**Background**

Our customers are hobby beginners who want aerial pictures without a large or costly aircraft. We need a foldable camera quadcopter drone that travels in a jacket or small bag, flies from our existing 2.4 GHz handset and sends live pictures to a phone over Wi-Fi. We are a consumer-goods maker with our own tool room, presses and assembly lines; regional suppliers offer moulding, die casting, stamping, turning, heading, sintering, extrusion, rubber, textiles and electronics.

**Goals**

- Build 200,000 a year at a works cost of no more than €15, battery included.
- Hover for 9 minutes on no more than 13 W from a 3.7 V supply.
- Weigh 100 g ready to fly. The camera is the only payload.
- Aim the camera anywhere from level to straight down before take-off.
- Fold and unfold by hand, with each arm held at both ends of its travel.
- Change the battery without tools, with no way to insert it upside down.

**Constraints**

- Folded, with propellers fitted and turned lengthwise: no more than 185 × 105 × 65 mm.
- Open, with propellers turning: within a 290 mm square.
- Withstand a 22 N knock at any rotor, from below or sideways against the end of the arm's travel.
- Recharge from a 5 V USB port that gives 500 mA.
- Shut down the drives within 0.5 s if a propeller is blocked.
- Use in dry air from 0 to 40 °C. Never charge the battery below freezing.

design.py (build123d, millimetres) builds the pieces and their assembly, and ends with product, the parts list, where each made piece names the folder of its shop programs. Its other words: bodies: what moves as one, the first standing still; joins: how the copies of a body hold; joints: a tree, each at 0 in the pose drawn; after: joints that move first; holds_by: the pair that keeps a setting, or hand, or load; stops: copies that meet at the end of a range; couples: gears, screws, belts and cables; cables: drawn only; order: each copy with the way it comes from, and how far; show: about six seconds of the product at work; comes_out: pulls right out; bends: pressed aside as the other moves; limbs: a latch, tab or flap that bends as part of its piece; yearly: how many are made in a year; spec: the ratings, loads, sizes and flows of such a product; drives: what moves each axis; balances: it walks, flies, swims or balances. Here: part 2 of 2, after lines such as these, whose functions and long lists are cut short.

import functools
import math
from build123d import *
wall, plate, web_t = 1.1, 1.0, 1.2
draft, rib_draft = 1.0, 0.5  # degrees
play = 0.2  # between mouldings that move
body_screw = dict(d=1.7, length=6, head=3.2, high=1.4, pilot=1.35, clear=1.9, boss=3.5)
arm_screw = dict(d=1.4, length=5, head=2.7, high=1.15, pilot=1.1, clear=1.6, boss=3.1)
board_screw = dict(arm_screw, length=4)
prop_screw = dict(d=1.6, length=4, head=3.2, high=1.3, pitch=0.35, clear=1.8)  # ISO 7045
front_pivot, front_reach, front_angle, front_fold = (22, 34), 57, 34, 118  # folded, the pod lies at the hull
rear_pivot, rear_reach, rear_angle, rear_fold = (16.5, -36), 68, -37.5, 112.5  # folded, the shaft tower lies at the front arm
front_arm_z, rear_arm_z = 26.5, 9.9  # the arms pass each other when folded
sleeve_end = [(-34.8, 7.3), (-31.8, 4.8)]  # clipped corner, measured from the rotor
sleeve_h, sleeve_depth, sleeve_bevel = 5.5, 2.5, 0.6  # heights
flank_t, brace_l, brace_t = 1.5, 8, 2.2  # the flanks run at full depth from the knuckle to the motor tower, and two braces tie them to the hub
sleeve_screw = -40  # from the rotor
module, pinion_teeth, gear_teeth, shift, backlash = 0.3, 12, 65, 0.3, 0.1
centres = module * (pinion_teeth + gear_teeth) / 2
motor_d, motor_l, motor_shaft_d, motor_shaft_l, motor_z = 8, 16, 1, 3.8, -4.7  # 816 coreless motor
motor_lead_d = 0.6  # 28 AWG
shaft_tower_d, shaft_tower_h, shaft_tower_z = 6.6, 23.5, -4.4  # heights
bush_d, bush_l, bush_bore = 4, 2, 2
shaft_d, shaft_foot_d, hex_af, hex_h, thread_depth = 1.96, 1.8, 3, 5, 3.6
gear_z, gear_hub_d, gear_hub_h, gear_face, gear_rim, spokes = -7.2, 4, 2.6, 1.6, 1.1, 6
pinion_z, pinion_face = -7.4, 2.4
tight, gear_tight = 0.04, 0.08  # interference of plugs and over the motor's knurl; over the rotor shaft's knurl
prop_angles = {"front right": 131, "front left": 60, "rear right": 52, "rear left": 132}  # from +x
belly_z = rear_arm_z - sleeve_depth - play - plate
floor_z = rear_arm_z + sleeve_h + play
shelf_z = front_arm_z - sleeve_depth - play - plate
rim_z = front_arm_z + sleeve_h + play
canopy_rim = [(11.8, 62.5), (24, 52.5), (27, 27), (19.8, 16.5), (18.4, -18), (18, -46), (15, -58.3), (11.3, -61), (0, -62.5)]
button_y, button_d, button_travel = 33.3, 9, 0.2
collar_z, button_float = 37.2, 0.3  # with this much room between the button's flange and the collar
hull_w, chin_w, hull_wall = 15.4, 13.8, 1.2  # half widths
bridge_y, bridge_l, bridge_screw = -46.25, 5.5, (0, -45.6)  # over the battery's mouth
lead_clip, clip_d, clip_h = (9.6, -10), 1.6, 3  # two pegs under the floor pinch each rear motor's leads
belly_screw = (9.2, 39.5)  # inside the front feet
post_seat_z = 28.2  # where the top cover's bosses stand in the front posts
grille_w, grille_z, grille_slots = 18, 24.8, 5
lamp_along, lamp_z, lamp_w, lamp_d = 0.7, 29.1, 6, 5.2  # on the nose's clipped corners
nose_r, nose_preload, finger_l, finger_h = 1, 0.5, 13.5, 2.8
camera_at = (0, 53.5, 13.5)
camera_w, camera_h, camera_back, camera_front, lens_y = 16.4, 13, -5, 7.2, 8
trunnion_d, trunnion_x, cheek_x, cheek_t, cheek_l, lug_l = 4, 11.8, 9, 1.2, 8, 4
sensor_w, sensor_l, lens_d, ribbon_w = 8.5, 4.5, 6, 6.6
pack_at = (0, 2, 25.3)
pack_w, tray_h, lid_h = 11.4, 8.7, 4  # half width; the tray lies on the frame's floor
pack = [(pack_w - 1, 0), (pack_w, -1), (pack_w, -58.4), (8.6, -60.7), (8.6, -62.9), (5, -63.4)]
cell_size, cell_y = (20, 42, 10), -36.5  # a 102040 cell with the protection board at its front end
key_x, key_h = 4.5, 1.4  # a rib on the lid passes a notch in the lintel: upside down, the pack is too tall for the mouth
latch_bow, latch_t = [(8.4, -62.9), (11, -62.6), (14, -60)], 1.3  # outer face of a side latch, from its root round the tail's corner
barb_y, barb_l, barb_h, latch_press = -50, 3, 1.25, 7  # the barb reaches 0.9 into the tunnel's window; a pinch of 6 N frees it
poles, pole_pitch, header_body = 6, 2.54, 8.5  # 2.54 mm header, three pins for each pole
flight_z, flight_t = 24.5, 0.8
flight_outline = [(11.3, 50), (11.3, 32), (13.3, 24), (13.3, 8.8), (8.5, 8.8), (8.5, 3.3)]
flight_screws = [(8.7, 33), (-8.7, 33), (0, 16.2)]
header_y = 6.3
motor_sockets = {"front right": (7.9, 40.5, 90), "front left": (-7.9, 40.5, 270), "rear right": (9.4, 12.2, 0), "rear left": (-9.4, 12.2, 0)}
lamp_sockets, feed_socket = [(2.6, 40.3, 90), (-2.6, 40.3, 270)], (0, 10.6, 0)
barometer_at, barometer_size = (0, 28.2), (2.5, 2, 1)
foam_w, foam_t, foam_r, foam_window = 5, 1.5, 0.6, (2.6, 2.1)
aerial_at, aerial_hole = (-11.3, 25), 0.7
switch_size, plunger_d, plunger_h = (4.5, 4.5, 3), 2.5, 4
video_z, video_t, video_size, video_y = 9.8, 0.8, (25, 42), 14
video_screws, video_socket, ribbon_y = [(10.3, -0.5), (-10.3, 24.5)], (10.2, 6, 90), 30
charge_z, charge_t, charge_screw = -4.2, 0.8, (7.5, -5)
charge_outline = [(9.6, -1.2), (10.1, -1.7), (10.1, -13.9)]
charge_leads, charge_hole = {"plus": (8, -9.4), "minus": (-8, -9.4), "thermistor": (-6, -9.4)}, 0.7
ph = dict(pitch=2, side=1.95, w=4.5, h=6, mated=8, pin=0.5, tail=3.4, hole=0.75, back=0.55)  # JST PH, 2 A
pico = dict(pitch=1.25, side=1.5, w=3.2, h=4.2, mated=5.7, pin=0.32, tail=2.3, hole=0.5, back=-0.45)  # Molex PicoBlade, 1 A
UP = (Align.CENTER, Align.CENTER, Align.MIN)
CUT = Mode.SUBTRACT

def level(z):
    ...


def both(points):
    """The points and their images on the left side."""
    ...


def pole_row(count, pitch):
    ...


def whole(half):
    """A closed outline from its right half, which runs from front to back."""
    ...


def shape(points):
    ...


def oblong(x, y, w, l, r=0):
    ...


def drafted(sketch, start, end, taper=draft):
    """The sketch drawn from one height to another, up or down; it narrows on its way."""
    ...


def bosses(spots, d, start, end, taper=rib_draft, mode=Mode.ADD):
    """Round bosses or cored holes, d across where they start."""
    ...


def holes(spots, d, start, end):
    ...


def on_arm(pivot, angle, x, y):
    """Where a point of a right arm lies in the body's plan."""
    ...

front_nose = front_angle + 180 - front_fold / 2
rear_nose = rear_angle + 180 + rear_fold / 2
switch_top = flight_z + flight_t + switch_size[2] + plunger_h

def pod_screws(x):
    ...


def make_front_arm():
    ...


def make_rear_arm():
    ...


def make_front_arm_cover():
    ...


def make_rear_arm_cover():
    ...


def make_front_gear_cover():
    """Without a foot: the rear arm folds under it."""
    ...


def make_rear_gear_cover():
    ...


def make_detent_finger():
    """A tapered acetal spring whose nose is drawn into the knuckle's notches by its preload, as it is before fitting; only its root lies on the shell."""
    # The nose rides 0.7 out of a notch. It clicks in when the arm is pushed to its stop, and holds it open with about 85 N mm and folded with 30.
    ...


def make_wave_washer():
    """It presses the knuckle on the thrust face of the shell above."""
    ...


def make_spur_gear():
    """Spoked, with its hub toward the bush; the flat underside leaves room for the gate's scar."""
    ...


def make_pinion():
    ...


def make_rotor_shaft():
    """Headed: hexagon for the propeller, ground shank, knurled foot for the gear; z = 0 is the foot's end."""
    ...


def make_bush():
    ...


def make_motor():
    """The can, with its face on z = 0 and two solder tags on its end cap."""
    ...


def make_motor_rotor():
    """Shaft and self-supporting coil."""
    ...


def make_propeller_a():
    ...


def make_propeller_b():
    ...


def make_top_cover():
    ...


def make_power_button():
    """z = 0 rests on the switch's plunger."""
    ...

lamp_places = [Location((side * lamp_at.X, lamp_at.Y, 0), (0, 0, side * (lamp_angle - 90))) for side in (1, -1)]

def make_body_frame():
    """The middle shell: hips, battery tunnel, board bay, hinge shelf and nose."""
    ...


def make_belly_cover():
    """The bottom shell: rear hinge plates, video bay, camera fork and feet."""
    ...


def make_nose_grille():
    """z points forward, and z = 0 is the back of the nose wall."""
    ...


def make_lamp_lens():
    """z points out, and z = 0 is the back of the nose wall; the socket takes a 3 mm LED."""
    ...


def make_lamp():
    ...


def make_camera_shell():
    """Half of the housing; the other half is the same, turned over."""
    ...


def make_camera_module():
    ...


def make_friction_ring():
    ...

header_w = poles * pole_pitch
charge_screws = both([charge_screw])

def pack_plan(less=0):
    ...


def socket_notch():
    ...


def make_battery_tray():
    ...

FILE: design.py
def make_battery_lid():
    top, inside, tail = lid_h - plate, pack_w - plate, pack[-2]
    with BuildPart() as part:
        add(drafted(pack_plan(), 0, lid_h))
        chamfer(part.faces().sort_by(Axis.Z)[-1].edges().filter_by(lambda e: e.center().Y > pack[2][1]), 0.5)
        add(drafted(pack_plan(plate), 0, top), mode=CUT)
        add(socket_notch(), mode=CUT)
        add(drafted(oblong(key_x, (pack[2][1] - 0.6) / 2, wall, -pack[2][1] - 0.6), lid_h, lid_h + key_h))
        # Cradle for the socket: pads over it, ribs beside and behind it. Tongues there and at the tail locate the lid in the tray
        for side in (1, -1):
            add(drafted(oblong(side * 5, -header_body / 2 - 0.25, wall, header_body - 0.5), top, pole_pitch))
            for x, y in ((header_w / 2 + 0.05, -2.7), (header_w / 2 - 0.6, -header_body - 0.6)):
                add(drafted(oblong(side * (x + inside + 0.3) / 2, y, inside + 0.3 - x, wall), top, 0, rib_draft))
            add(drafted(oblong(side * (inside - 0.3), -5.9, 1.6, 5.4), top, 0, rib_draft))
            add(drafted(oblong(side * (inside - 0.6), -5.9, plate, 7.2), 0, -1.2, 3))
            corner = oblong(side * tail[0], tail[1], 4.4, 4.4)
            add(drafted(corner & pack_plan(plate / 2), top, 0, rib_draft))
            add(drafted(corner & pack_plan(plate + 0.05), 0, -1.2, draft))
    return part.part


def make_cell():
    with BuildPart() as part:
        Box(*cell_size, align=UP)
        fillet(part.edges().filter_by(Axis.Y), 1.5)
    return part.part


def make_battery_socket():
    with BuildPart() as part:
        Box(header_w, header_body, pole_pitch, align=(Align.CENTER, Align.MAX, Align.MIN))
        with Locations(*[(x, 0, pole_pitch / 2) for x, _ in pole_row(poles, pole_pitch)]):
            Box(0.7, 13, 0.7, mode=CUT)
            Cone(0.9, 0.3, 0.6, rotation=(90, 0, 0), align=UP, mode=CUT)  # funnel
        with Locations(*[(x, -header_body, pole_pitch / 2 + 0.4) for x, _ in pole_row(poles, pole_pitch)]):
            Box(0.6, 1.4, 0.3, align=(Align.CENTER, Align.MAX, Align.CENTER))
    return part.part


def make_battery_header():
    """Right-angle pin header; its tails stand on y = 0."""
    with BuildPart() as part:
        with Locations((0, -1.5, 0)):
            Box(header_w, pole_pitch, pole_pitch, align=(Align.CENTER, Align.MAX, Align.MIN))
        with Locations(*[(x, 0.32, pole_pitch / 2 + 0.32) for x, _ in pole_row(poles, pole_pitch)]):
            Box(0.64, 10.36, 0.64, align=(Align.CENTER, Align.MAX, Align.MAX))
            Box(0.64, 0.64, 4.6, align=(Align.CENTER, Align.MAX, Align.MAX))
    return part.part


# ---------------------------------------------------------------- boards and what stands on them


def pins(place, kind, count):
    x, y, angle = place
    return [on_arm((x, y), angle, u, 0) for u, _ in pole_row(count, kind["pitch"])]


def make_flight_board():
    with BuildPart() as part:
        extrude(shape(whole(flight_outline)), amount=flight_t)
        fillet(part.edges().filter_by(Axis.Z), 1)
        holes(flight_screws, arm_screw["clear"], 0, flight_t)
        holes([(x, header_y) for x, _ in pole_row(poles, pole_pitch)], 1, 0, flight_t)
        holes([aerial_at], aerial_hole, 0, flight_t)
        holes([p for place in motor_sockets.values() for p in pins(place, ph, 2)], ph["hole"], 0, flight_t)
        holes([*pins(feed_socket, pico, 3), *[p for place in lamp_sockets for p in pins(place, pico, 2)]], pico["hole"], 0, flight_t)
    return part.part


def make_video_board():
    with BuildPart() as part:
        extrude(oblong(0, video_y, *video_size, 1), amount=video_t)
        holes(video_screws, arm_screw["clear"], 0, video_t)
        holes(pins(video_socket, pico, 3), pico["hole"], 0, video_t)
    return part.part


def make_charge_board():
    with BuildPart() as part:
        extrude(shape(whole(charge_outline)), amount=charge_t)
        holes(charge_screws, arm_screw["clear"], 0, charge_t)
        holes(list(charge_leads.values()), charge_hole, 0, charge_t)
    return part.part


def socket(kind, count):
    """A shrouded header with a keyway; its pins stand on y = 0."""
    length = (count - 1) * kind["pitch"] + 2 * kind["side"]
    with BuildPart() as part:
        with Locations((0, -kind["back"], 0)):
            Box(length, kind["w"], kind["h"], align=UP)
            with Locations((0, 0, 1.2)):
                Box(length - 1, kind["w"] - 1, kind["h"], align=UP, mode=CUT)
            with Locations((0, kind["w"] / 2, 2)):
                Box(1, 1.2, kind["h"], align=UP, mode=CUT)
        with Locations(*[(x, 0, -kind["tail"]) for x, _ in pole_row(count, kind["pitch"])]):
            Box(kind["pin"], kind["pin"], kind["h"] + kind["tail"] - 1, align=UP)
    return part.part


def plug(kind, count):
    length = (count - 1) * kind["pitch"] + 2 * kind["side"]
    with BuildPart() as part:
        with Locations((0, -kind["back"], 1.2)):
            Box(length - 1 + tight, kind["w"] - 1 + tight, kind["mated"] - 1.2, align=UP)
            with Locations((0, kind["w"] / 2 - 0.4, 1)):
                Box(0.9, 0.7, kind["mated"] - 2.2, align=UP)
        with Locations(*pole_row(count, kind["pitch"])):
            Box(kind["pin"], kind["pin"], kind["h"], align=UP, mode=CUT)
    return part.part


def make_switch():
    with BuildPart() as part:
        Box(*switch_size, align=UP)
        holes([(0, 0)], plunger_d + 0.06, switch_size[2], switch_size[2] - 0.5)
        holes([(0, 0)], plunger_d + 0.9, switch_size[2] - 0.5, switch_size[2] - 1 - button_travel)
    return part.part


def make_switch_plunger():
    with BuildPart() as part:
        bosses([(0, 0)], plunger_d, switch_size[2] - 0.5, switch_size[2] + plunger_h, 0)
        bosses([(0, 0)], plunger_d + 0.8, switch_size[2] - 0.5, switch_size[2] - 1, 0)
    return part.part


def make_barometer():
    with BuildPart() as part:
        Box(*barometer_size, align=UP)
    return part.part


def make_barometer_collar():
    """Sticky on both faces; it holds the foam clear of the sensor's port."""
    with BuildPart() as part:
        extrude(oblong(0, 0, foam_w, foam_w, foam_r) - oblong(0, 0, *foam_window), amount=foam_t)
    return part.part


def make_barometer_foam():
    with BuildPart() as part:
        extrude(oblong(0, 0, foam_w, foam_w, foam_r), amount=foam_t)
    return part.part


def screw(size):
    """Pan head with a cross recess; z = 0 bears on the work."""
    with BuildPart() as part:
        Cylinder(size["head"] / 2, size["high"], align=UP)
        fillet(part.edges().sort_by(Axis.Z)[-1], size["high"] / 2)
        point = 0.8 * size["d"] if "pilot" in size else 0.2
        bosses([(0, 0)], size["d"], 0, point - size["length"], 0)
        bosses([(0, 0)], size["d"], point - size["length"], -size["length"], 27)
        with BuildSketch(level(size["high"])):
            Rectangle(size["d"], 0.35)
            Rectangle(0.35, size["d"])
        extrude(amount=-0.6 * size["high"], mode=CUT)
    return part.part


def make_motor_socket():
    return socket(ph, 2)


def make_motor_plug():
    return plug(ph, 2)


def make_lamp_socket():
    return socket(pico, 2)


def make_lamp_plug():
    return plug(pico, 2)


def make_video_socket():
    return socket(pico, 3)


def make_video_plug():
    return plug(pico, 3)


# ---------------------------------------------------------------- where everything stands

corners = ["front right", "front left", "rear right", "rear left"]
sides, hands = [1, -1, 1, -1], [1, -1, -1, 1]  # hand 1 turns anticlockwise, seen from above
reaches = [front_reach, front_reach, rear_reach, rear_reach]
folds = [-front_fold, front_fold, rear_fold, -rear_fold]
roots = [Location((side * x, y, z), (0, 0, 90 + side * (angle - 90)))
         for (x, y), z, angle in ((front_pivot, front_arm_z, front_angle), (rear_pivot, rear_arm_z, rear_angle)) for side in (1, -1)]
pods = [root * Pos(reach, 0) for root, reach in zip(roots, reaches)]
motors = [pod * Pos(-centres, 0, motor_z) for pod in pods]
rotors = [Location(pod.position, (0, 0, prop_angles[corner])) for pod, corner in zip(pods, corners)]
prop_z = shaft_tower_h + hex_h
flip = Rot(180, 0, 0)
fingers = [Location((*front_pivot, shelf_z + plate + finger_h), (0, 0, front_nose)) * flip, Location((-front_pivot[0], front_pivot[1], shelf_z + plate), (0, 0, 180 - front_nose)),
           Location((*rear_pivot, belly_z + plate), (0, 0, rear_nose)), Location((-rear_pivot[0], rear_pivot[1], belly_z + plate + finger_h), (0, 0, 180 - rear_nose)) * flip]
lenses = [place * Pos(0, -hull_wall, lamp_z) * Rot(-90, 0, 0) for place in lamp_places]
lamps = [lens * Pos(0, 0, -3.8) for lens in lenses]
flight_top, video_top = flight_z + flight_t, video_z + video_t
motor_ports = [Location((x, y, flight_top), (0, 0, angle)) for x, y, angle in (motor_sockets[corner] for corner in corners)]
lamp_ports = [Location((x, y, flight_top), (0, 0, angle)) for x, y, angle in lamp_sockets]
video_ports = [Location((x, y, z), (0, 0, angle)) for (x, y, angle), z in ((feed_socket, flight_top), (video_socket, video_top))]
camera, battery = Location(camera_at), Location(pack_at)
cell_z = plate - tray_h

if __name__ == "__main__":
    front_arm, rear_arm, front_arm_cover, rear_arm_cover = make_front_arm(), make_rear_arm(), make_front_arm_cover(), make_rear_arm_cover()
    front_gear_cover, rear_gear_cover, finger = make_front_gear_cover(), make_rear_gear_cover(), make_detent_finger()
    motor, motor_rotor, pinion, spur_gear, shaft, bush = make_motor(), make_motor_rotor(), make_pinion(), make_spur_gear(), make_rotor_shaft(), make_bush()
    propeller_a, propeller_b, lens, lamp, camera_shell, ring = make_propeller_a(), make_propeller_b(), make_lamp_lens(), make_lamp(), make_camera_shell(), make_friction_ring()
    motor_socket, motor_plug, lamp_socket, lamp_plug, feed, feed_plug = make_motor_socket(), make_motor_plug(), make_lamp_socket(), make_lamp_plug(), make_video_socket(), make_video_plug()
    washer = make_wave_washer()
    long_screw, short_screw, small_screw, hub_screw = screw(body_screw), screw(arm_screw), screw(board_screw), screw(prop_screw)
    assembly = Compound(children=[
        Location((0, 0, 0)) * make_body_frame(),  # Body frame-1
        Location((0, 0, 0)) * make_top_cover(),  # Top cover-1
        Location((0, 0, 0)) * make_belly_cover(),  # Belly cover-1
        Location((0, button_y, switch_top)) * make_power_button(),  # Power button-1
        Location((0, canopy_rim[0][1] - hull_wall, (rim_z + grille_z) / 2), (-90, 0, 0)) * make_nose_grille(),  # Nose grille-1
        *[place * lens for place in lenses],  # Lamp lens
        *[place * lamp for place in lamps],  # Lamp
        *[place * finger for place in fingers],  # Detent finger
        *[root * Pos(0, 0, -sleeve_depth - play) * washer for root in roots],  # Wave washer
        *[place * front_arm for place in roots[:2]],  # Front arm
        *[place * rear_arm for place in roots[2:]],  # Rear arm
        *[place * front_arm_cover for place in roots[:2]],  # Front arm cover
        *[place * rear_arm_cover for place in roots[2:]],  # Rear arm cover
        *[place * front_gear_cover for place in pods[:2]],  # Front gear cover
        *[place * rear_gear_cover for place in pods[2:]],  # Rear gear cover
        *[place * motor for place in motors],  # Motor
        *[place * motor_rotor for place in motors],  # Motor rotor
        *[pod * Pos(-centres, 0, pinion_z) * pinion for pod in pods],  # Pinion
        *[pod * Pos(0, 0, gear_z) * spur_gear for pod in pods],  # Spur gear
        *[pod * Pos(0, 0, z) * bush for pod in pods for z in (shaft_tower_z, shaft_tower_h - bush_l)],  # Bush
        *[place * Pos(0, 0, gear_z) * shaft for place in rotors],  # Rotor shaft
        *[place * Pos(0, 0, prop_z) * propeller_a for place in rotors[1:3]],  # Propeller A
        *[place * Pos(0, 0, prop_z) * propeller_b for place in rotors[::3]],  # Propeller B
        *[place * Pos(0, 0, prop_z + wall) * hub_screw for place in rotors],  # Propeller screw
        *[pod * Pos(x, y, z) * flip * short_screw for pod in pods for x, y, z in [(sleeve_screw, 0, -1.2), *[(x, y, -1.3) for x, y in pod_screws(0)]]],  # Arm screw
        *[Pos(x, y, z) * flip * long_screw for spots, z in ((both([front_pivot]), post_seat_z - 1.2), ([bridge_screw], rim_z - plate), (both([rear_pivot]), belly_z - wall), (both([belly_screw]), belly_z)) for x, y in spots],  # Body screw
        Location((0, 0, flight_z)) * make_flight_board(),  # Flight board-1
        Location((0, header_y, flight_top)) * make_battery_header(),  # Battery header-1
        Location((0, button_y, flight_top)) * make_switch(),  # Switch-1
        Location((0, button_y, flight_top)) * make_switch_plunger(),  # Switch plunger-1
        Location((*barometer_at, flight_top)) * make_barometer(),  # Barometer-1
        Location((*barometer_at, flight_top)) * make_barometer_collar(),  # Barometer collar-1
        Location((*barometer_at, flight_top + foam_t)) * make_barometer_foam(),  # Barometer foam-1
        *[place * motor_socket for place in motor_ports],  # Motor socket
        *[place * motor_plug for place in motor_ports],  # Motor plug
        *[place * lamp_socket for place in lamp_ports],  # Lamp socket
        *[place * lamp_plug for place in lamp_ports],  # Lamp plug
        *[place * feed for place in video_ports],  # Video socket
        *[place * feed_plug for place in video_ports],  # Video plug
        Location((0, 0, video_z)) * make_video_board(),  # Video board-1
        *[Pos(x, y, z) * small_screw for x, y, z in [*[(*p, flight_top) for p in flight_screws], *[(*p, video_top) for p in video_screws], *[(battery * Pos(*p, charge_z + charge_t)).position for p in charge_screws]]],  # Board screw
        *[camera * Rot(0, turn, 0) * camera_shell for turn in (0, 180)],  # Camera shell
        camera * make_camera_module(),  # Camera module-1
        *[camera * Pos(side * (camera_w / 2 + cheek_x) / 2, 0) * Rot(0, 90, 0) * ring for side in (1, -1)],  # Friction ring
        battery * make_battery_tray(),  # Battery tray-1
        battery * make_battery_lid(),  # Battery lid-1
        battery * Pos(0, cell_y, cell_z) * make_cell(),  # Cell-1
        battery * make_battery_socket(),  # Battery socket-1
        battery * Pos(0, 0, charge_z) * make_charge_board(),  # Charge board-1
    ])


# ---------------------------------------------------------------- wiring


def at(place, x=0, y=0, z=0):
    return [round(v, 3) for v in (place * Pos(x, y, z)).position]


def along(body, place, rows, side=1):
    """Cable points from rows of x, y, z and a direction; side -1 gives the image on the left."""
    spots = [(at(place, *row[:3]), [b - a for a, b in zip(at(place), at(place, *row[3:]))]) for row in rows]
    return [[body, [side * p[0], *p[1:]], [side * d[0], *d[1:]]] for p, d in spots]


def motor_lead(k, pole):
    """From a tag of the motor down the duct, along the arm, round the post and through a slack loop to its plug."""
    front, side, reach, root = k < 2, sides[k], reaches[k], roots[k - k % 2]
    x, y, top, turn = reach - centres, 0.5 * pole, motor_z + motor_l + 0.4, 1 if front else -1
    in_arm = [(x - 1.5, y, top, -1, 0, 0), (x - 3.3, y, top, -1, 0, 0), (x - 5.5, y, top - 2.2, 0, 0, -1), (x - 5.5, y, 3.6, 0, 0, -1), (x - 7.7, y, 1.4, -1, 0, 0),
              (reach + sleeve_end[1][0], y, 1.4, -1, 0, 0), (reach + sleeve_screw, 3.2 * turn + 0.8 * y, 1, -1, 0.2 * turn, -0.15),
              (brace_l + 3, 5 * turn + 0.8 * y, -0.55, -1, 0, 0), (2.2, 5.3 * turn + 0.7 * y, -0.55, -1, 0, 0), (-2.5, 4.9 * turn + 0.7 * y, 1, -1, -0.3 * turn, 0.3)]
    px, py, _ = at(motor_ports[k - k % 2], pole * turn * ph["pitch"] / 2)
    plug_top, e = flight_top + ph["mated"], 0.4 * pole
    if front:
        in_body = [(10.8, 34 + e, 28.2, -0.75, -0.65, 0.1), (8.6 - e, 28.5, 29.5, 0, -1, 0.4), (8.6 - e, 26, 32.5, 0, 0, 1), (8.4 - e, 30, 36, 0, 1, 0),
                   (px - e, py - 3, 36, 0, 1, 0), (px, py, plug_top, 0, 0, -1)]
    else:
        # The slack lies on the underside of the closed floor, between the knuckle and the clip
        low, high, (clip_x, clip_y) = floor_z - 0.5, floor_z - 1.5, lead_clip
        meander = [(1.6 + e, -31.5, 0, 1), (4.8, -28 - e, 1, 0), (8 + e, -24.5, 0, 1), (4.8, -21 + e, -1, 0), (1.6 + e, -17.5, 0, 1), (4.8, -14.2 - e, 1, 0), (clip_x + pole * motor_lead_d / 2, clip_y, 0, 1)]
        in_body = [(5.5, -35.5 + e, rear_arm_z + 2.4, -0.8, 0.6, 0.4), *[(u, v, low, du, dv, 0) for u, v, du, dv in meander], (12.7 + e, -2, high, 0, 1, 0), (12.7 + e, 3, high, 0, 1, 0),
                   (12.7 + e, 5.8, high + 2.8, 0, 0, 1), (12.5 + e, 5.8, plug_top, 0, 0, 1), ((12.5 + px) / 2, 9, plug_top + 3.3, (px - 12.5) / 6, 1, 0), (px, py, plug_top, 0, 0, -1)]
    colour = {1: ("white", "black"), -1: ("red", "blue")}[hands[k]][pole * turn * side > 0]  # white and red go to pin 1, the plus
    return {"d": motor_lead_d, "finish": f"{colour} plastic", "through": along(f"{corners[k]} arm", root, in_arm, side) + along("body", Pos(), in_body, side)}


def lamp_lead(side, pole):
    px, py, _ = at(lamp_ports[0], pole * pico["pitch"] / 2)
    top = flight_top + pico["mated"]
    rows = [(10.2, 47 + 0.6 * pole, 29.6, -1, 0, 0.2), (5.2, 46.3 + 0.5 * pole, 32, -0.8, -0.3, 0.6), (px - 0.3 * pole, py + 2.8, top + 3, 0, -1, 0), (px, py, top, 0, 0, -1)]
    return {"d": 0.5, "finish": "red plastic" if pole * side < 0 else "black plastic", "through": along("body", lamps[0], [(1.25 * pole, 0, -4, 0, 0, -1)], side) + along("body", Pos(), rows, side)}


def video_lead(pole, colour):
    (x0, y0, z0), (x1, y1, z1) = (at(place, pole * pico["pitch"], 0, pico["mated"]) for place in video_ports)
    rows = [(x0, y0, z0, 0, 0, 1), ((x0 + x1) / 2, (y0 + y1) / 2 - 1.5, z0 + 4.5, 1, -0.5, 0), (x1, y1, z0 - 1, 0, 0, -1), (x1, y1, z1, 0, 0, -1)]
    return {"d": 0.5, "finish": f"{colour} plastic", "through": along("body", Pos(), rows)}


def cell_leads():
    """From the cell's protection board over the bulkhead: two heavy leads, each soldered across three tags of the socket, and three thin ones to the charge board."""
    front, z, tag_x = cell_y + cell_size[1] / 2, pole_pitch / 2 + 0.4, 1.5 * pole_pitch
    heavy = [(1.4, colour, [(side * (tag_x - 1), front, z, 0, 1, 0), (side * tag_x, -header_body - 1.4, z, 0, 1, 0)]) for side, colour in ((1, "red"), (-1, "black"))]
    thin = [(0.6, colour, [(x, front, 0.6, 0, 1, 0), (x, y - 3.6, 0.6, 0, 1, 0), (x, y, charge_z + charge_t + 0.6, 0, 0, -1), (x, y, charge_z + charge_t, 0, 0, -1)])
            for (x, y), colour in zip(charge_leads.values(), ("red", "black", "yellow"))]
    return [{"d": d, "finish": f"{colour} plastic", "through": along("battery", battery, rows)} for d, colour, rows in heavy + thin]


ribbon_loop = [(43.6, 13.4, -1, -0.1), (41.9, 11, 0, -1), (40.5, belly_z + plate + 0.7, -1, 0), (39.1, 11, 0, 1), (37.7, floor_z - 0.7, -1, 0), (36.3, 13, 0, -1), (ribbon_y + 4.5, video_top + 0.6, -1, 0)]
ribbon_fold = [(0.15, -sensor_w / 2, 0, -1), (-0.8, -sensor_w / 2 - 0.95, -1, 0), (-1.75, -sensor_w / 2, 0, 1), (-1.75, -1.5, 0, 1), (-3.25, 0, -1, 0), (camera_back, 0, -1, 0)]  # from the module's lower edge
ribbon = {"d": 0.3, "finish": "#b8742a plastic", "through": along("camera", camera, [(0, y, z, 0, dy, dz) for y, z, dy, dz in ribbon_fold]) + along(
    "body", Pos(), [(0, y, z, 0, dy, dz) for y, z, dy, dz in ribbon_loop])}
aerial = {"d": 0.6, "finish": "grey plastic", "through": along("body", Pos(), [(*aerial_at, flight_top, 0, 0, 1), (aerial_at[0], aerial_at[1] - 3, 31, 0, -1, 1), (-3.5, 14, 36.8, 0, -1, 0), (-3.5, 4, 36.8, 0, -1, 0)])}


# ---------------------------------------------------------------- the product


def made(name, material="ABS", finish="#1c1f26 plastic", **more):
    return {name: {"folder": name.lower().replace(" ", "_"), "material": material, "finish": finish, **more}}


def bought(name, what, finish, grams, **more):
    return {name: {"bought": what, "finish": finish, "grams": grams, **more}}


def put(*copies, way=(0, 0, 1), travel=40):
    return {"put": list(copies), "from": list(way), "travel": travel}


def several(name, first, last):
    return [f"{name}-{n}" for n in range(first, last + 1)]


BELOW = (0, 0, -1)
ends = [f"{'Front' if k < 2 else 'Rear'} {{}}-{k % 2 + 1}" for k in range(4)]
arms, arm_covers, gear_covers = ([end.format(piece) for end in ends] for piece in ("arm", "arm cover", "gear cover"))
propellers = ["Propeller B-1", "Propeller A-1", "Propeller A-2", "Propeller B-2"]
numbers = list(enumerate(corners, 1))
latches = {"latch": 1, "left latch": -1}
motor_name = "coreless brushed DC motor 816 with knurled 1 mm shaft, 3.7 V, 1.2 A at full load, winding 0.49 ohm, 45000 rpm without load"
switch_name = "tactile switch TL3305C, 4.5 x 4.5 x 7 mm, 1.6 N, 50 mA"

# Propellers turned along the body, as for folding
stowed = {f"{corner} rotor": (90 + side * lean - prop_angles[corner] - fold + 90) % 180 - 90 for corner, side, fold, lean in zip(corners, sides, folds, (0, 0, 4, 4))}
front_folded = {f"{corner} fold": fold for corner, fold in zip(corners[:2], folds)}
rear_folded = {f"{corner} fold": fold for corner, fold in zip(corners[2:], folds[2:])}


def arm_steps(n, corner):
    motor = {"group": f"{corner} motor", "steps": [{"put": [f"Motor-{n}", f"Motor rotor-{n}"]}, put(f"Pinion-{n}", way=BELOW, travel=6)]}
    return {"group": f"{corner} arm", "steps": [
        {"put": [arms[n - 1]]}, put(f"Bush-{2 * n - 1}", way=BELOW, travel=6), put(f"Bush-{2 * n}", travel=6), motor, put(f"@{corner} motor", way=BELOW, travel=22),
        put(f"Rotor shaft-{n}"), put(f"Spur gear-{n}", way=BELOW, travel=8), put(arm_covers[n - 1], way=BELOW, travel=12), put(gear_covers[n - 1], way=BELOW, travel=12),
        put(*several("Arm screw", 3 * n - 2, 3 * n), way=BELOW, travel=16)]}


product = {
    "name": "Folding camera quadcopter",
    "yearly": 200000,
    "pieces": {
        **made("Body frame", set=True), **made("Top cover"), **made("Belly cover", set=True), **made("Power button"), **made("Nose grille"), **made("Lamp lens", "PC", "clear"),
        **made("Front arm"), **made("Rear arm"), **made("Front arm cover"), **made("Rear arm cover"), **made("Front gear cover"), **made("Rear gear cover"),
        **made("Detent finger", "acetal (POM)", "black plastic", flexible=True), **made("Spur gear", "acetal (POM)", "white plastic"), **made("Pinion", "PA6", "white plastic"),
        **made("Rotor shaft", "cold-heading steel C10C", "nickel", threads=[{"male": False, "d": prop_screw["d"], "pitch": prop_screw["pitch"], "from": [0, 0, prop_z - gear_z], "to": [0, 0, prop_z - gear_z - thread_depth]}]),
        **made("Propeller A", "PP"), **made("Propeller B", "PP"), **made("Camera shell"), **made("Battery tray"), **made("Battery lid"),
        **made("Flight board", "FR4", "green"), **made("Video board", "FR4", "blue"), **made("Charge board", "FR4", "green"),
        **made("Barometer collar", "foam", "black foam"), **made("Barometer foam", "foam", "black foam"),
        **bought("Bush", "sintered bronze plain bush 2 x 4 x 2, oil-filled", "bronze", 0.13, material="sintered bronze"),
        **bought("Wave washer", "wave washer 6.4 x 10 x 0.1, three waves, free height 0.7, 4 N at 0.5", "steel", 0.04, material="spring steel"),
        **bought("Motor", motor_name, "nickel", 2.9), **bought("Motor rotor", motor_name, "steel", 0.6),
        **bought("Cell", "lithium polymer pouch cell 102040, 3.7 V 800 mAh 25 C, with protection board (10 A cut-off) and thermistor", "aluminium", 16.5),
        **bought("Camera module", "camera module OV2640, 2.8 V 0.15 W, with lens and 24-way ribbon", "black plastic", 0.7),
        **bought("Barometer", "barometer BMP280, 2.8 V", "steel", 0.01),
        **bought("Switch", switch_name, "steel", 0.12), **bought("Switch plunger", switch_name, "black plastic", 0.03),
        **bought("Battery header", "6-pole connector, right-angle pin header 2.54 mm, 3 A a pin", "gold", 0.4), **bought("Battery socket", "6-pole connector, socket strip 2.54 mm, 3 A a pin", "black plastic", 0.5),
        **bought("Motor socket", "2-pole connector, JST B2B-PH-K header, 2 A", "white plastic", 0.13), **bought("Motor plug", "2-pole connector, JST PHR-2 keyed plug, 2 A", "white plastic", 0.1),
        **bought("Lamp socket", "2-pole connector, Molex 53047-0210 header, 1 A", "white plastic", 0.05), **bought("Lamp plug", "2-pole connector, Molex 51021-0200 keyed plug, 1 A", "white plastic", 0.04),
        **bought("Video socket", "3-pole connector, Molex 53047-0310 header, 1 A", "white plastic", 0.07), **bought("Video plug", "3-pole connector, Molex 51021-0300 keyed plug, 1 A", "white plastic", 0.05),
        "Lamp": {"bought": "LED 3", "finish": "clear"}, "Friction ring": {"bought": "ORING 4x1"},
        "Body screw": {"bought": "TAPPING 1.7x6", "finish": "blackened steel"}, "Arm screw": {"bought": "TAPPING 1.4x5", "finish": "blackened steel"},
        "Board screw": {"bought": "TAPPING 1.4x4"},
        "Propeller screw": {"bought": "ISO7045 M1.6x4", "finish": "blackened steel"},  # the hexagon carries the torque; the screw has a nylon locking patch
    },
    "bodies": {
        "body": ["Body frame-1"],
        **{f"{corner} arm": [arms[n - 1], arm_covers[n - 1], gear_covers[n - 1], f"Motor-{n}", *several("Bush", 2 * n - 1, 2 * n), *several("Arm screw", 3 * n - 2, 3 * n)] for n, corner in numbers},
        **{f"{corner} rotor": [f"Rotor shaft-{n}", f"Spur gear-{n}", propellers[n - 1], f"Propeller screw-{n}"] for n, corner in numbers},
        **{f"{corner} motor": [f"Motor rotor-{n}", f"Pinion-{n}"] for n, corner in numbers},
        "camera": [*several("Camera shell", 1, 2), "Camera module-1", *several("Friction ring", 1, 2)],
        "battery": ["Battery tray-1", "Battery lid-1", "Cell-1", "Battery socket-1", "Charge board-1", *several("Board screw", 6, 7)],
        "button": ["Power button-1", "Switch plunger-1"],
    },
    "joins": [
        *[join for n, _ in numbers for join in (
            [f"Motor-{n}", arms[n - 1], "press"], [f"Bush-{2 * n - 1}", arms[n - 1], "press"], [f"Bush-{2 * n}", arms[n - 1], "press"],
            [f"Pinion-{n}", f"Motor rotor-{n}", "press"], [f"Spur gear-{n}", f"Rotor shaft-{n}", "press"],
            ["Body frame-1" if n < 3 else "Belly cover-1", f"Detent finger-{n}", "stake"],
            [f"Motor socket-{n}", "Flight board-1", "solder"], [f"Motor plug-{n}", f"Motor socket-{n}", "press"])],
        *[join for n in (1, 2) for join in (
            [f"Lamp lens-{n}", "Body frame-1", "glue"], [f"Lamp-{n}", f"Lamp lens-{n}", "glue"],
            [f"Lamp socket-{n}", "Flight board-1", "solder"], [f"Lamp plug-{n}", f"Lamp socket-{n}", "press"], [f"Video plug-{n}", f"Video socket-{n}", "press"])],
        *[[copy, "Flight board-1", "solder"] for copy in ("Video socket-1", "Battery header-1", "Switch-1", "Barometer-1")],
        ["Video socket-2", "Video board-1", "solder"],
        ["Barometer collar-1", "Flight board-1", "glue"], ["Barometer foam-1", "Barometer collar-1", "glue"],  # the collar is self-adhesive
        ["Camera shell-1", "Camera shell-2", "glue"], ["Battery socket-1", "Battery lid-1", "glue"], ["Power button-1", "Switch plunger-1", "press"],
        ["Battery lid-1", "Battery tray-1", "weld"],  # ultrasonic; the ridge that melts is not drawn
        ["Cell-1", "Battery tray-1", "glue"],  # double-sided tape
    ],
    "joints": [  # the front arms fold first and open last
        *[{"name": f"{corner} fold", "type": "hinge", "on": "body", "moves": f"{corner} arm", "at": at(roots[n - 1]), "axis": [0, 0, 1], "range": sorted([0, folds[n - 1]]),
           "holds_by": [f"Detent finger-{n}", arm_covers[n - 1]], "after": {**stowed, **(front_folded if n > 2 else {})}} for n, corner in numbers],
        *[{"name": f"{corner} rotor", "type": "hinge", "on": f"{corner} arm", "moves": f"{corner} rotor", "at": at(pods[n - 1], z=prop_z), "axis": [0, 0, 1]} for n, corner in numbers],
        *[{"name": f"{corner} motor", "type": "hinge", "on": f"{corner} arm", "moves": f"{corner} motor", "at": at(motors[n - 1]), "axis": [0, 0, 1]} for n, corner in numbers],
        {"name": "camera tilt", "type": "hinge", "on": "body", "moves": "camera", "at": camera_at, "axis": [-1, 0, 0], "range": [0, 90], "holds_by": ["Friction ring-1", "Belly cover-1"]},
        {"name": "battery", "type": "slide", "on": "body", "moves": "battery", "at": pack_at, "axis": [0, -1, 0], "range": [0, 66], "comes_out": True, "after": dict.fromkeys(latches, latch_press),
         "holds_by": ["Battery tray-1", "Body frame-1"]},  # the barbs stand in the tunnel's windows
        {"name": "button", "type": "slide", "on": "body", "moves": "button", "at": [0, button_y, collar_z], "axis": [0, 0, -1], "range": [0, button_travel], "holds_by": ["Switch plunger-1", "Switch-1"]},
    ],
    "limbs": [{"name": name, "of": "Battery tray-1", "at": at(battery, side * (pack_w + play), latch_bow[1][1] + latch_t, -tray_h / 2), "axis": [0, 0, side], "range": [0, latch_press],
               "box": [[x, y, z] for x, y, z in zip(sorted([side * (pack_w + play), side * 2 * pack_w]), (pack[-1][1], barb_y + barb_l + 1), (-tray_h, lid_h))]} for name, side in latches.items()],
    "stops": [
        *[{"joint": f"{corner} fold", "at": end, "between": [arms[n - 1], "Body frame-1" if n < 3 else "Belly cover-1"]} for n, corner in numbers for end in (0, folds[n - 1])],
        {"joint": "camera tilt", "at": 0, "between": ["Camera shell-1", "Body frame-1"]}, {"joint": "camera tilt", "at": 90, "between": ["Camera shell-2", "Belly cover-1"]},
        {"joint": "battery", "at": 0, "between": ["Battery tray-1", "Body frame-1"]},
        *[{"joint": "button", "at": end, "between": ["Switch plunger-1", "Switch-1"]} for end in (0, button_travel)],
    ],
    "bends": [[f"Detent finger-{n}", arm_covers[n - 1]] for n, _ in numbers],
    "couples": [{"follows": f"{corner} motor", "drive": f"{corner} rotor", "ratio": -gear_teeth / pinion_teeth, "between": [f"Pinion-{n}", f"Spur gear-{n}"]} for n, corner in numbers],

    # Through 65:12 at 90%, a rotor hovers at 5800 rpm on 2.7 mN m and 0.9 A. At full throttle it runs at 7000 rpm on 4 mN m and lifts 0.41 N;
    # its motor then takes 1.2 A. Blocked and fully on, it would take 6 A: the controller reads each motor's shunt in every PWM period,
    # holds the current to 1.7 A, and stops all drives when one has stayed at that limit for 0.3 s.
    "drives": [{"joint": f"{corner} rotor", "by": [f"Motor-{n}", f"Motor rotor-{n}"], "rated": 0.004, "peak": 0.0058, "speed": 42000, "brake": False} for n, corner in numbers],
    "balances": True,
    # Rails
    #   VBAT   3.7 V, 3.5 A in hover, 7.3 A at most: cell and its protection board > 22 AWG leads > socket > header J1 (three pins a pole, 9 A)
    #   +2V8   40 mA: regulator U5 of the flight board, for controller U1, inertial sensor U2, barometer U3 and receiver U4 with its wire aerial
    #   VCAM   3.7 V, 0.35 A: switch Q5, driven by Q7 > J6 > three-wire lead (supply, ground, serial) > video board, which makes 3.3, 2.8 and 1.2 V for its Wi-Fi module and the camera's ribbon
    #   VBUS   5 V, 0.26 A: USB socket of the charge board > charger > two thin leads > cell; a third brings the cell's thermistor to the charger, which works from 0 to 45 C only
    # Loads
    #   motors front right, front left, rear right, rear left, each held to 1.7 A by its shunt R16 to R19 and an analogue input of U1: MOSFETs Q1 to Q4 (5 A, 20 A pulsed) with flywheel diodes > J2 to J5 (2 A) > two 28 AWG leads through the hinge
    #   lamps, 15 mA each: Q6 > J7, J8 > two leads each
    # There are no brakes or encoders. The button (SW1) wakes the controller and stops the drives; pull-down resistors hold all gates off without it.
    "cables": [*[motor_lead(k, pole) for k in range(4) for pole in (1, -1)], *[lamp_lead(side, pole) for side in (1, -1) for pole in (1, -1)],
               *[video_lead(pole, colour) for pole, colour in ((-1, "red"), (0, "black"), (1, "yellow"))], *cell_leads(), ribbon, aerial],
    "order": [
        {"put": ["Body frame-1"]},
        put(*several("Detent finger", 1, 2), travel=12),
        # With the frame on its back
        *[step for n, corner in numbers[2:] for step in (arm_steps(n, corner), put(f"@{corner} arm", way=BELOW), put(f"Wave washer-{n}", way=BELOW, travel=6))],
        {"group": "belly", "steps": [
            {"put": ["Belly cover-1"]}, put(*several("Detent finger", 3, 4), travel=12),
            {"group": "video board", "steps": [{"put": ["Video board-1"]}, put("Video socket-2", travel=10)]}, put("@video board", travel=12),
            put(*several("Board screw", 4, 5), "Video plug-2", travel=12),
            {"group": "camera", "steps": [{"put": ["Camera shell-2"]}, put("Camera module-1", travel=12), put("Camera shell-1", travel=12),
                                          put("Friction ring-1", way=(1, 0, 0), travel=8), put("Friction ring-2", way=(-1, 0, 0), travel=8)]},
            put("@camera", travel=15)]},
        put("@belly", way=BELOW, travel=25), put(*several("Body screw", 4, 7), way=BELOW, travel=16),
        # Upright
        *[step for n, corner in numbers[:2] for step in (put(f"Wave washer-{n}", travel=12), arm_steps(n, corner), put(f"@{corner} arm", travel=20))],
        {"group": "flight board", "steps": [
            {"put": ["Flight board-1"]}, put(*several("Motor socket", 1, 4), *several("Lamp socket", 1, 2), "Video socket-1", "Battery header-1", "Barometer-1", travel=10),
            put("Switch-1", "Switch plunger-1", travel=10), put("Barometer collar-1", travel=10), put("Barometer foam-1", travel=10), put("Power button-1", travel=10)]},
        put("@flight board", travel=15), put(*several("Board screw", 1, 3), travel=15), put("Nose grille-1", travel=12),
        *[step for n in (1, 2) for step in (
            {"group": f"lamp {n}", "steps": [{"put": [f"Lamp lens-{n}"]}, put(f"Lamp-{n}", way=[b - a for a, b in zip(at(lenses[n - 1]), at(lenses[n - 1], z=-1))], travel=8)]}, put(f"@lamp {n}", travel=12))],
        put(*several("Motor plug", 1, 4), *several("Lamp plug", 1, 2), "Video plug-1", travel=12),
        put("Top cover-1", travel=30), put(*several("Body screw", 1, 3), way=BELOW),
        put(*propellers, travel=12), put(*several("Propeller screw", 1, 4), travel=10),
        {"group": "battery", "steps": [
            {"put": ["Battery tray-1"]}, put("Charge board-1", travel=12), put(*several("Board screw", 6, 7), travel=12),
            put("Cell-1", travel=12), {"group": "lid", "steps": [{"put": ["Battery lid-1"]}, put("Battery socket-1", way=BELOW, travel=6)]}, put("@lid", travel=12)]},
        put("@battery", way=(0, -1, 0), travel=70),
    ],
    "show": [
        {"move": stowed, "seconds": 0.4}, {"move": front_folded, "seconds": 0.7}, {"move": rear_folded, "seconds": 0.7},
        {"move": dict.fromkeys(rear_folded, 0), "seconds": 0.7}, {"move": dict.fromkeys(front_folded, 0), "seconds": 0.7},
        {"move": {"button": button_travel}, "seconds": 0.2}, {"move": {"button": 0}, "light": True, "seconds": 0.2},
        {"move": {**{f"{corner} rotor": hand * 2160 for corner, hand in zip(corners, hands)}, "camera tilt": 90}, "seconds": 2.8, "steady": True},
    ],
    "spec": {
        "grams": 100,
        "volts": 3.7, "watts": 13, "run_hours": 0.15,
        # A 22 N knock on a pod, from below and against the hinge's stops
        "loads": [{"on": arms[k], "newtons": 22, "way": [0, 0, 1], "at": at(pods[k])} for k in (0, 2)] + [{"joint": f"{corners[k]} fold", "newtons": 22} for k in (0, 2)],
    },
}
